We make vacuum pickup pens and sell them to a large electronics manufacturer, which reopens prices every year. Its operators lift chip packages, wafers, lenses and display glass by hand at earthed benches, some straight off a hot plate. We need a static-dissipative vacuum suction cup for the larger flat parts. It must seal at a light touch, even with the pen held askew, and must not let the steel needle touch the work. Operators change cups at the bench by hand, without tools.

The cup fits our existing pen, which ends in a blunt 16 gauge needle with 6 mm of bare tube. The pen's bulb draws 0.1 bar. Some benches use a pump instead. Spare cups lie in a shallow kit tray.

The maker should be a general moulding firm with its own toolroom, presses for plastics and elastomers, machining and assembly. It should have outside suppliers for metal parts, springs, coatings, compounds and electrical testing.

| Need | Target or limit |
|---|---|
| Payload, flat and airtight | 50 g at 0.1 bar |
| Safety factor, on the work and on the needle | 4 |
| Highest vacuum | 0.5 bar |
| Pen held askew | 8° each way |
| Smooth landing area on the work | 34 mm diameter |
| Height of tray pocket | 8 mm |
| Air held in the cup, so that the bulb still reaches 0.1 bar | 1.0 cm³ at most |
| Needle outside diameter, ISO 9626 | 1.65 mm, 1.60 mm at the thinnest |
| Surface resistance, for areas run to IEC 61340-5-1 | 1 MΩ to 1 GΩ |
| Work temperature | up to 150 °C |
| Volume | 20,000 a year |
| Delivered price | €0.80, falling 3% a year |

---

## What the cup has to hold

The payload weighs 0.05 kg × 9.81 = 0.49 N. With a factor of four, both the seal on the work and the grip on the needle must hold 2.0 N. At the bulb's 0.1 bar (0.01 N/mm²), that takes 196 mm² under vacuum, a circle of 15.8 mm. At 0.5 bar a circle of 7.1 mm is enough, so the hand pen sets the size.

A soft cup loses working area as it is drawn down, because its contact ring widens inward. I assume that two thirds of the diameter stays under vacuum. This is an estimate to be tested.

## Dome, bellows or separate fitting

| Option | At the brief's limits | Result |
|---|---|---|
| Bellows cup | A chamber 24 mm across and 3.5 mm high holds 1.6 cm³ of air, over the 1.0 cm³ allowed. Its folds also need an undercut core. | Rejected |
| Cup on a metal fitting | A firm hold, but it adds a turned part and a joining step to a €0.80 item. Any glue lies in the charge path. | Rejected |
| 24 mm one-piece dome | A 16 mm working circle holds 2.0 N at 0.1 bar. Nothing is left for a leaking bulb. | Rejected |
| 30 mm one-piece dome with a hollow stem | A 20 mm working circle holds 314 mm² × 0.01 = 3.1 N, a factor of 6.4. | Chosen |

The chosen dome keeps its factor of four until the bulb has leaked down to about 0.06 bar. Pressed flat, it spreads to at most about 31 mm, the length of its outer arc. That leaves 1.5 mm all round on the 34 mm landing area for placing by hand.

## A hollow between two limits

The hollow is 2.5 mm deep at the centre. Two needs bracket it:

- **Tilt:** at 8° the sealing edge rises or falls by 14.7 × sin 8° = 2.05 mm. I make the hollow deeper than that as a starting rule. The two sides differ by 4.1 mm, more than the hollow's depth, so the stem's root must bend as well.
- **Air:** a hollow 3 mm deep would hold 1.03 cm³, over the limit. At 2.5 mm it holds 0.86 cm³.

The wall is 1.0 mm at the centre and thins to 0.58 mm at the rim. The stiffer crown carries the stem, and the thin edge follows the work under light pressure. Both faces are spherical, the outer one of 39 mm radius. The dome is its own return spring.

The rim face leans inward by 0.3 mm over its 0.5 mm height. The lower corner, a ring of 29.4 mm diameter, therefore touches first and makes the seal.

## Gripping a smooth needle

The stem is 3.5 mm in diameter and rises 3.5 mm above the crown, for a total height of 7 mm. Its socket is 1.1 mm across and 3.5 mm deep. A 1.65 mm needle stretches it by 50%.

For rubber with a modulus of 2 MPa, taken as a thick elastic tube 3.5 mm outside and 1.1 mm inside, that stretch presses on the needle with about 2 × 0.5 / 1.72 = 0.58 MPa. Over the 3 mm of full-size bore:

0.58 × π × 1.65 × 3 × 0.6 friction = 5.4 N

Stretched rubber also relaxes with time, which I take to ease the grip by nearly a third. I therefore count on 3.7 N at friction 0.6 and 6.2 N at friction 1, both estimates to be tested. A looser 1.5 mm socket stretches by only 10% and gives about 1 N by the same sum, half of what is needed.

The socket must also hold when it is moulded 0.1 mm too wide and meets a 1.60 mm needle at friction 0.6. A 1.2 mm socket, grown to 1.3 mm, then gives only 1.6 N, which is 0.4 N short. The 1.1 mm socket, grown to 1.2 mm, stretches by 33% and presses with 2 × 0.333 / 1.77 = 0.38 MPa:

0.38 × π × 1.60 × 3 × 0.6 friction = 3.4 N

Eased by nearly a third, that leaves 2.4 N. Softer rubber grips less in proportion, so I set 2 MPa as the lower limit for the modulus.

At 2.0 N the stem's section of 8.7 mm² sees 0.23 MPa, far below the several MPa at which silicone breaks. The lasting 50% stretch round the socket governs instead, so tearing there has to be tested with heat and repeated cup changes. A 0.3 mm blend at the stem's root keeps the bend there from starting at a sharp corner.

The mouth opens to 1.8 mm, wider than the needle. It narrows over 0.5 mm at about 35° a side, so a blunt tube can spread the socket.

## Keeping steel off the glass

The port below the socket is 0.7 mm across and 1 mm long. It leaves a floor 0.2 mm wide all round, which stops the needle 1 mm above the underside. A port as wide as the socket would leave no floor.

Air passes from the hollow through the port and socket into the needle. The valve or bulb belongs to the pen, so the cup needs no hose, cable or bought part.

## Rubber that drains charge and stands heat

Nitrile is the cheaper candidate, but it hardens with repeated contact at 150 °C. Silicone stands that heat and bears the socket's stretch. I choose a carbon-filled dissipative grade of about 55 Shore A, specified at 1 MΩ to 1 GΩ and a Young's modulus of at least 2 MPa, checked on each batch. Charge drains through the lip, dome and stem into the steel needle. No coating or glue may lie in that path.

## A tool for 20,000 cups

Injection moulding cycles faster, but its tool costs more to recover from 20,000 small cups a year. Compression moulding suits the volume, provided that the tool has several cavities. A single cavity would cure for 20,000 × 6 min = 2,000 h a year; sixteen bring that to 125 h.

| Piece | Count | Material | Process |
|---|---|---|---|
| Cup | 1 | Carbon-filled dissipative silicone, black | Compression moulding, deflashing, post-cure, washing |

The process shapes the part in these ways:

- The halves part at the rim's upper corner, the widest line. Flash stays 0.5 mm above the sealing edge, and the leaning rim face draws freely from the core.
- A pin in the cavity forms the socket and lead-in. A short pin on the core forms the port and meets it at the socket floor, so flash there stays off the underside.
- Steel sizes allow about 2.5% for shrinkage, so the socket pin is about 1.13 mm.
- The cups cure for 6 minutes at 170 °C and post-cure for 3 hours at 190 °C. They are then washed, because leftover release agent would insulate.

## From press to pen

1. Peel the cup off with an air jet, tear off the flash ring and clear the port.
2. Post-cure and wash. Check the lip, the socket bore and the resistance.
3. At the bench, hold the stem and twist the cup onto a dry needle until it meets the floor.
4. To replace a worn cup, let air in, pull the cup off by its stem and fit a new one.

## Check against the brief

| Target | Verdict |
|---|---|
| 50 g at 0.1 bar, factor 4 on the work | To be tested; 6.4 estimated |
| Factor 4 on the needle (2.0 N) | To be tested. 3.7 N is estimated at nominal sizes and low friction, and 2.4 N with a 1.2 mm socket, a 1.60 mm needle, low friction and the softest rubber allowed |
| 0.5 bar | To be tested, including release |
| Seal at a light touch, pen held 8° askew each way | To be tested |
| 34 mm landing area | Met: 30 mm free, about 31 mm pressed flat |
| 8 mm tray pocket | Met: 7 mm |
| 1.0 cm³ of air | Met: 0.86 cm³ |
| 6 mm of bare needle tube | Met: uses 3.5 mm |
| Cup changed by hand on the 16 gauge needle | To be tested; a push of about 9 N is estimated at friction 1, and more with stiffer rubber |
| Needle clear of the work | To be tested under hand pressure; 1 mm unloaded |
| 1 MΩ to 1 GΩ | To be tested on washed cups |
| 150 °C work | To be tested for marks; silicone is chosen for it |
| 20,000 a year | Met with a multi-cavity tool: 125 h of cure with sixteen cavities |
| €0.80, falling 3% a year | Not costed; the one-piece layout and compression moulding serve it, but tool, compound, labour and scrap must be priced before an offer, with the yearly cut |

These weak spots stay open:

- **Socket size:** the needle grip depends on it, and a cup that slips off the needle drops the part. With a bore of 1.2 mm, the thinnest needle still gives an estimated 2.4 N, but with 1.3 mm only 1.6 N. The bore therefore needs gauging, and cups over 1.2 mm are scrapped. If warm, long-fitted cups hold less than 2.0 N in the pull test, the socket pin must be made thinner.
- **Pulling before release:** at 0.5 bar a 20 mm circle holds 16 N, far more than the needle grip. Pull on a part that is held down, and the cup comes off the needle. The pen's instructions must say to let air in first, and the buyer has yet to be asked whether pump benches clamp their parts.
- **Smooth underside:** it has no grooves. If the crown is drawn fully down, it may cover the port and slow the release. If the test at 0.5 bar shows this, grooves leading out from the port must be added to the model.
- **Silicone traces:** they can spoil a later coating on lenses, even after post-cure and washing. I need to know from the buyer which lenses are coated after handling; those call for a cup in silicone-free rubber.

design.py (build123d, millimetres) builds the pieces and their assembly, and ends with product, the parts list, where each made piece names the folder of its shop programs. Its other words: bodies: what moves as one, the first standing still; order: each copy with the way it comes from, and how far; show: about six seconds of the product at work; stands: false if it is held, hung or bolted down; mounted: what a wall, door or bench holds; part_of: the larger machine; limbs: a latch, tab or flap that bends as part of its piece; carries: the load of its use; yearly: how many are made in a year; spec: the ratings, loads, sizes and flows of such a product; tools: tool points with their payload.

FILE: design.py
"""Push-on vacuum cup in static-dissipative rubber, for the needle of a pickup pen."""

from build123d import *


# Outside; z = 0 is the free lip plane
CUP_D = 30
HEIGHT = 7
DOME_H = 3.5  # the crown of a sphere of R39
RIM_H = 0.5  # the rim's upper corner: the widest line and the mould's parting
RIM_LEAN = 0.3  # the rim face leans under the dome, so the sealing edge lies this far in
STEM_D = 3.5
ROOT_BLEND = 0.3
TOP_ROUND = 0.2

# Inside
HOLLOW_H = 2.5  # the dome's stroke; its wall thins from 1 at the stem to the rim
SOCKET_D = 1.1  # grips and seals, 0.55 tight on a blunt 16 gauge needle (ISO 9626, 1.65 outside); 1.2 at most as moulded
SOCKET_DEPTH = 3.5  # its floor stops the needle short of the workpiece
MOUTH_D = 1.8  # wider than the needle
LEAD_IN_H = 0.5  # about 35 degrees a side, so the blunt tube spreads the socket
PORT_D = 0.7  # leaves a floor 0.2 wide for the needle's end

SEAL_D = CUP_D - 2 * RIM_LEAN

# Use
TILT = 8  # degrees each way that the cup bends at the stem's root
PAYLOAD_KG = 0.05  # a hand pen's 0.1 bar holds about 3 N with the dome drawn down, the socket 3.7 to 6.2 N (friction 0.6 to 1)
VACUUM_BAR = 0.5  # the most that a pump tool draws


def make_cup():
    with BuildPart() as cup:
        with BuildSketch(Plane.XZ) as section:
            # Dome: two spherical faces, closed by the rim
            with BuildLine():
                TangentArc((0, DOME_H), (CUP_D / 2, RIM_H), tangent=(1, 0))
                Line((CUP_D / 2, RIM_H), (SEAL_D / 2, 0))
                TangentArc((0, HOLLOW_H), (SEAL_D / 2, 0), tangent=(1, 0))
                Line((0, HOLLOW_H), (0, DOME_H))
            make_face()

            # Stem, blended into the crown and rounded at its top
            with Locations((0, HOLLOW_H)):
                Rectangle(STEM_D / 2, HEIGHT - HOLLOW_H, align=Align.MIN)
            fillet(section.vertices().sort_by_distance((STEM_D / 2, DOME_H))[0], ROOT_BLEND)
            fillet(section.vertices().sort_by_distance((STEM_D / 2, HEIGHT))[0], TOP_ROUND)
        revolve(axis=Axis.Z)

        # Needle socket, and the port from its floor into the hollow
        with Locations((0, 0, HEIGHT)):
            CounterBoreHole(PORT_D / 2, SOCKET_D / 2, SOCKET_DEPTH)

        # Lead-in for the needle
        with Locations((0, 0, HEIGHT - LEAD_IN_H / 2)):
            Cone(SOCKET_D / 2, MOUTH_D / 2, LEAD_IN_H, mode=Mode.SUBTRACT)
    return cup.part


if __name__ == "__main__":
    cup = make_cup()
    assembly = Compound(children=[
        Location((0, 0, 0)) * cup,  # Cup-1
    ])

# The stem's root, and what lies on each side of it
ROOT = [0, 0, DOME_H]
DOME_BOX = [[-CUP_D, -CUP_D, -RIM_H], [CUP_D, CUP_D, DOME_H]]
STEM_BOX = [[-STEM_D, -STEM_D, DOME_H + ROOT_BLEND], [STEM_D, STEM_D, HEIGHT + TOP_ROUND]]

product = {
    "name": "ESD vacuum suction cup",
    "yearly": 20000,
    "part_of": "vacuum pickup pen",
    # Loose, it stands on its lip; in use only its socket is held, by friction on the pen's needle
    "stands": False,
    "mounted": ["Cup-1"],
    # Carbon-filled static-dissipative silicone, 55 Shore A, Young's modulus at least 2 MPa, 1 megohm to 1 gigohm
    "pieces": {"Cup": {"folder": "cup", "material": "silicone", "finish": "black rubber"}},
    "bodies": {"cup": ["Cup-1"]},
    # The rubber bends any way round the stem's root
    # The dome also flattens by HOLLOW_H until it meets the work, and springs back
    "limbs": [
        {"name": "tilt", "of": "Cup-1", "box": DOME_BOX, "at": ROOT, "axis": [0, 1, 0], "range": [-TILT, TILT]},
        {"name": "lean", "of": "Cup-1", "box": STEM_BOX, "at": ROOT, "axis": [1, 0, 0], "range": [-TILT, TILT]},
    ],
    "tools": [{"on": "Cup-1", "at": [0, 0, 0], "payload_kg": PAYLOAD_KG}],
    # The load hangs under the dome by suction, and passes up the stem to the needle
    "carries": [{"on": ["Cup-1"], "newtons": round(PAYLOAD_KG * 9.81, 2)}],
    "order": [{"put": ["Cup-1"]}],
    "show": [
        {"move": {"tilt": TILT}, "seconds": 0.8},
        {"move": {"tilt": -TILT}, "seconds": 1.4},
        {"move": {"tilt": 0}, "seconds": 0.8},
        {"move": {"lean": TILT}, "seconds": 0.8},
        {"move": {"lean": -TILT}, "seconds": 1.4},
        {"move": {"lean": 0}, "seconds": 0.8},
    ],
    "spec": {
        "size": [CUP_D, CUP_D, HEIGHT],
        "grams": 0.63,
        # The pen draws air from under the dome, through port and socket; the valve belongs to the pen
        "flows": [{"of": "air", "bar": -VACUUM_BAR, "in": [0, 0, HOLLOW_H], "out": [0, 0, HEIGHT - LEAD_IN_H], "bore": PORT_D}],
    },
}
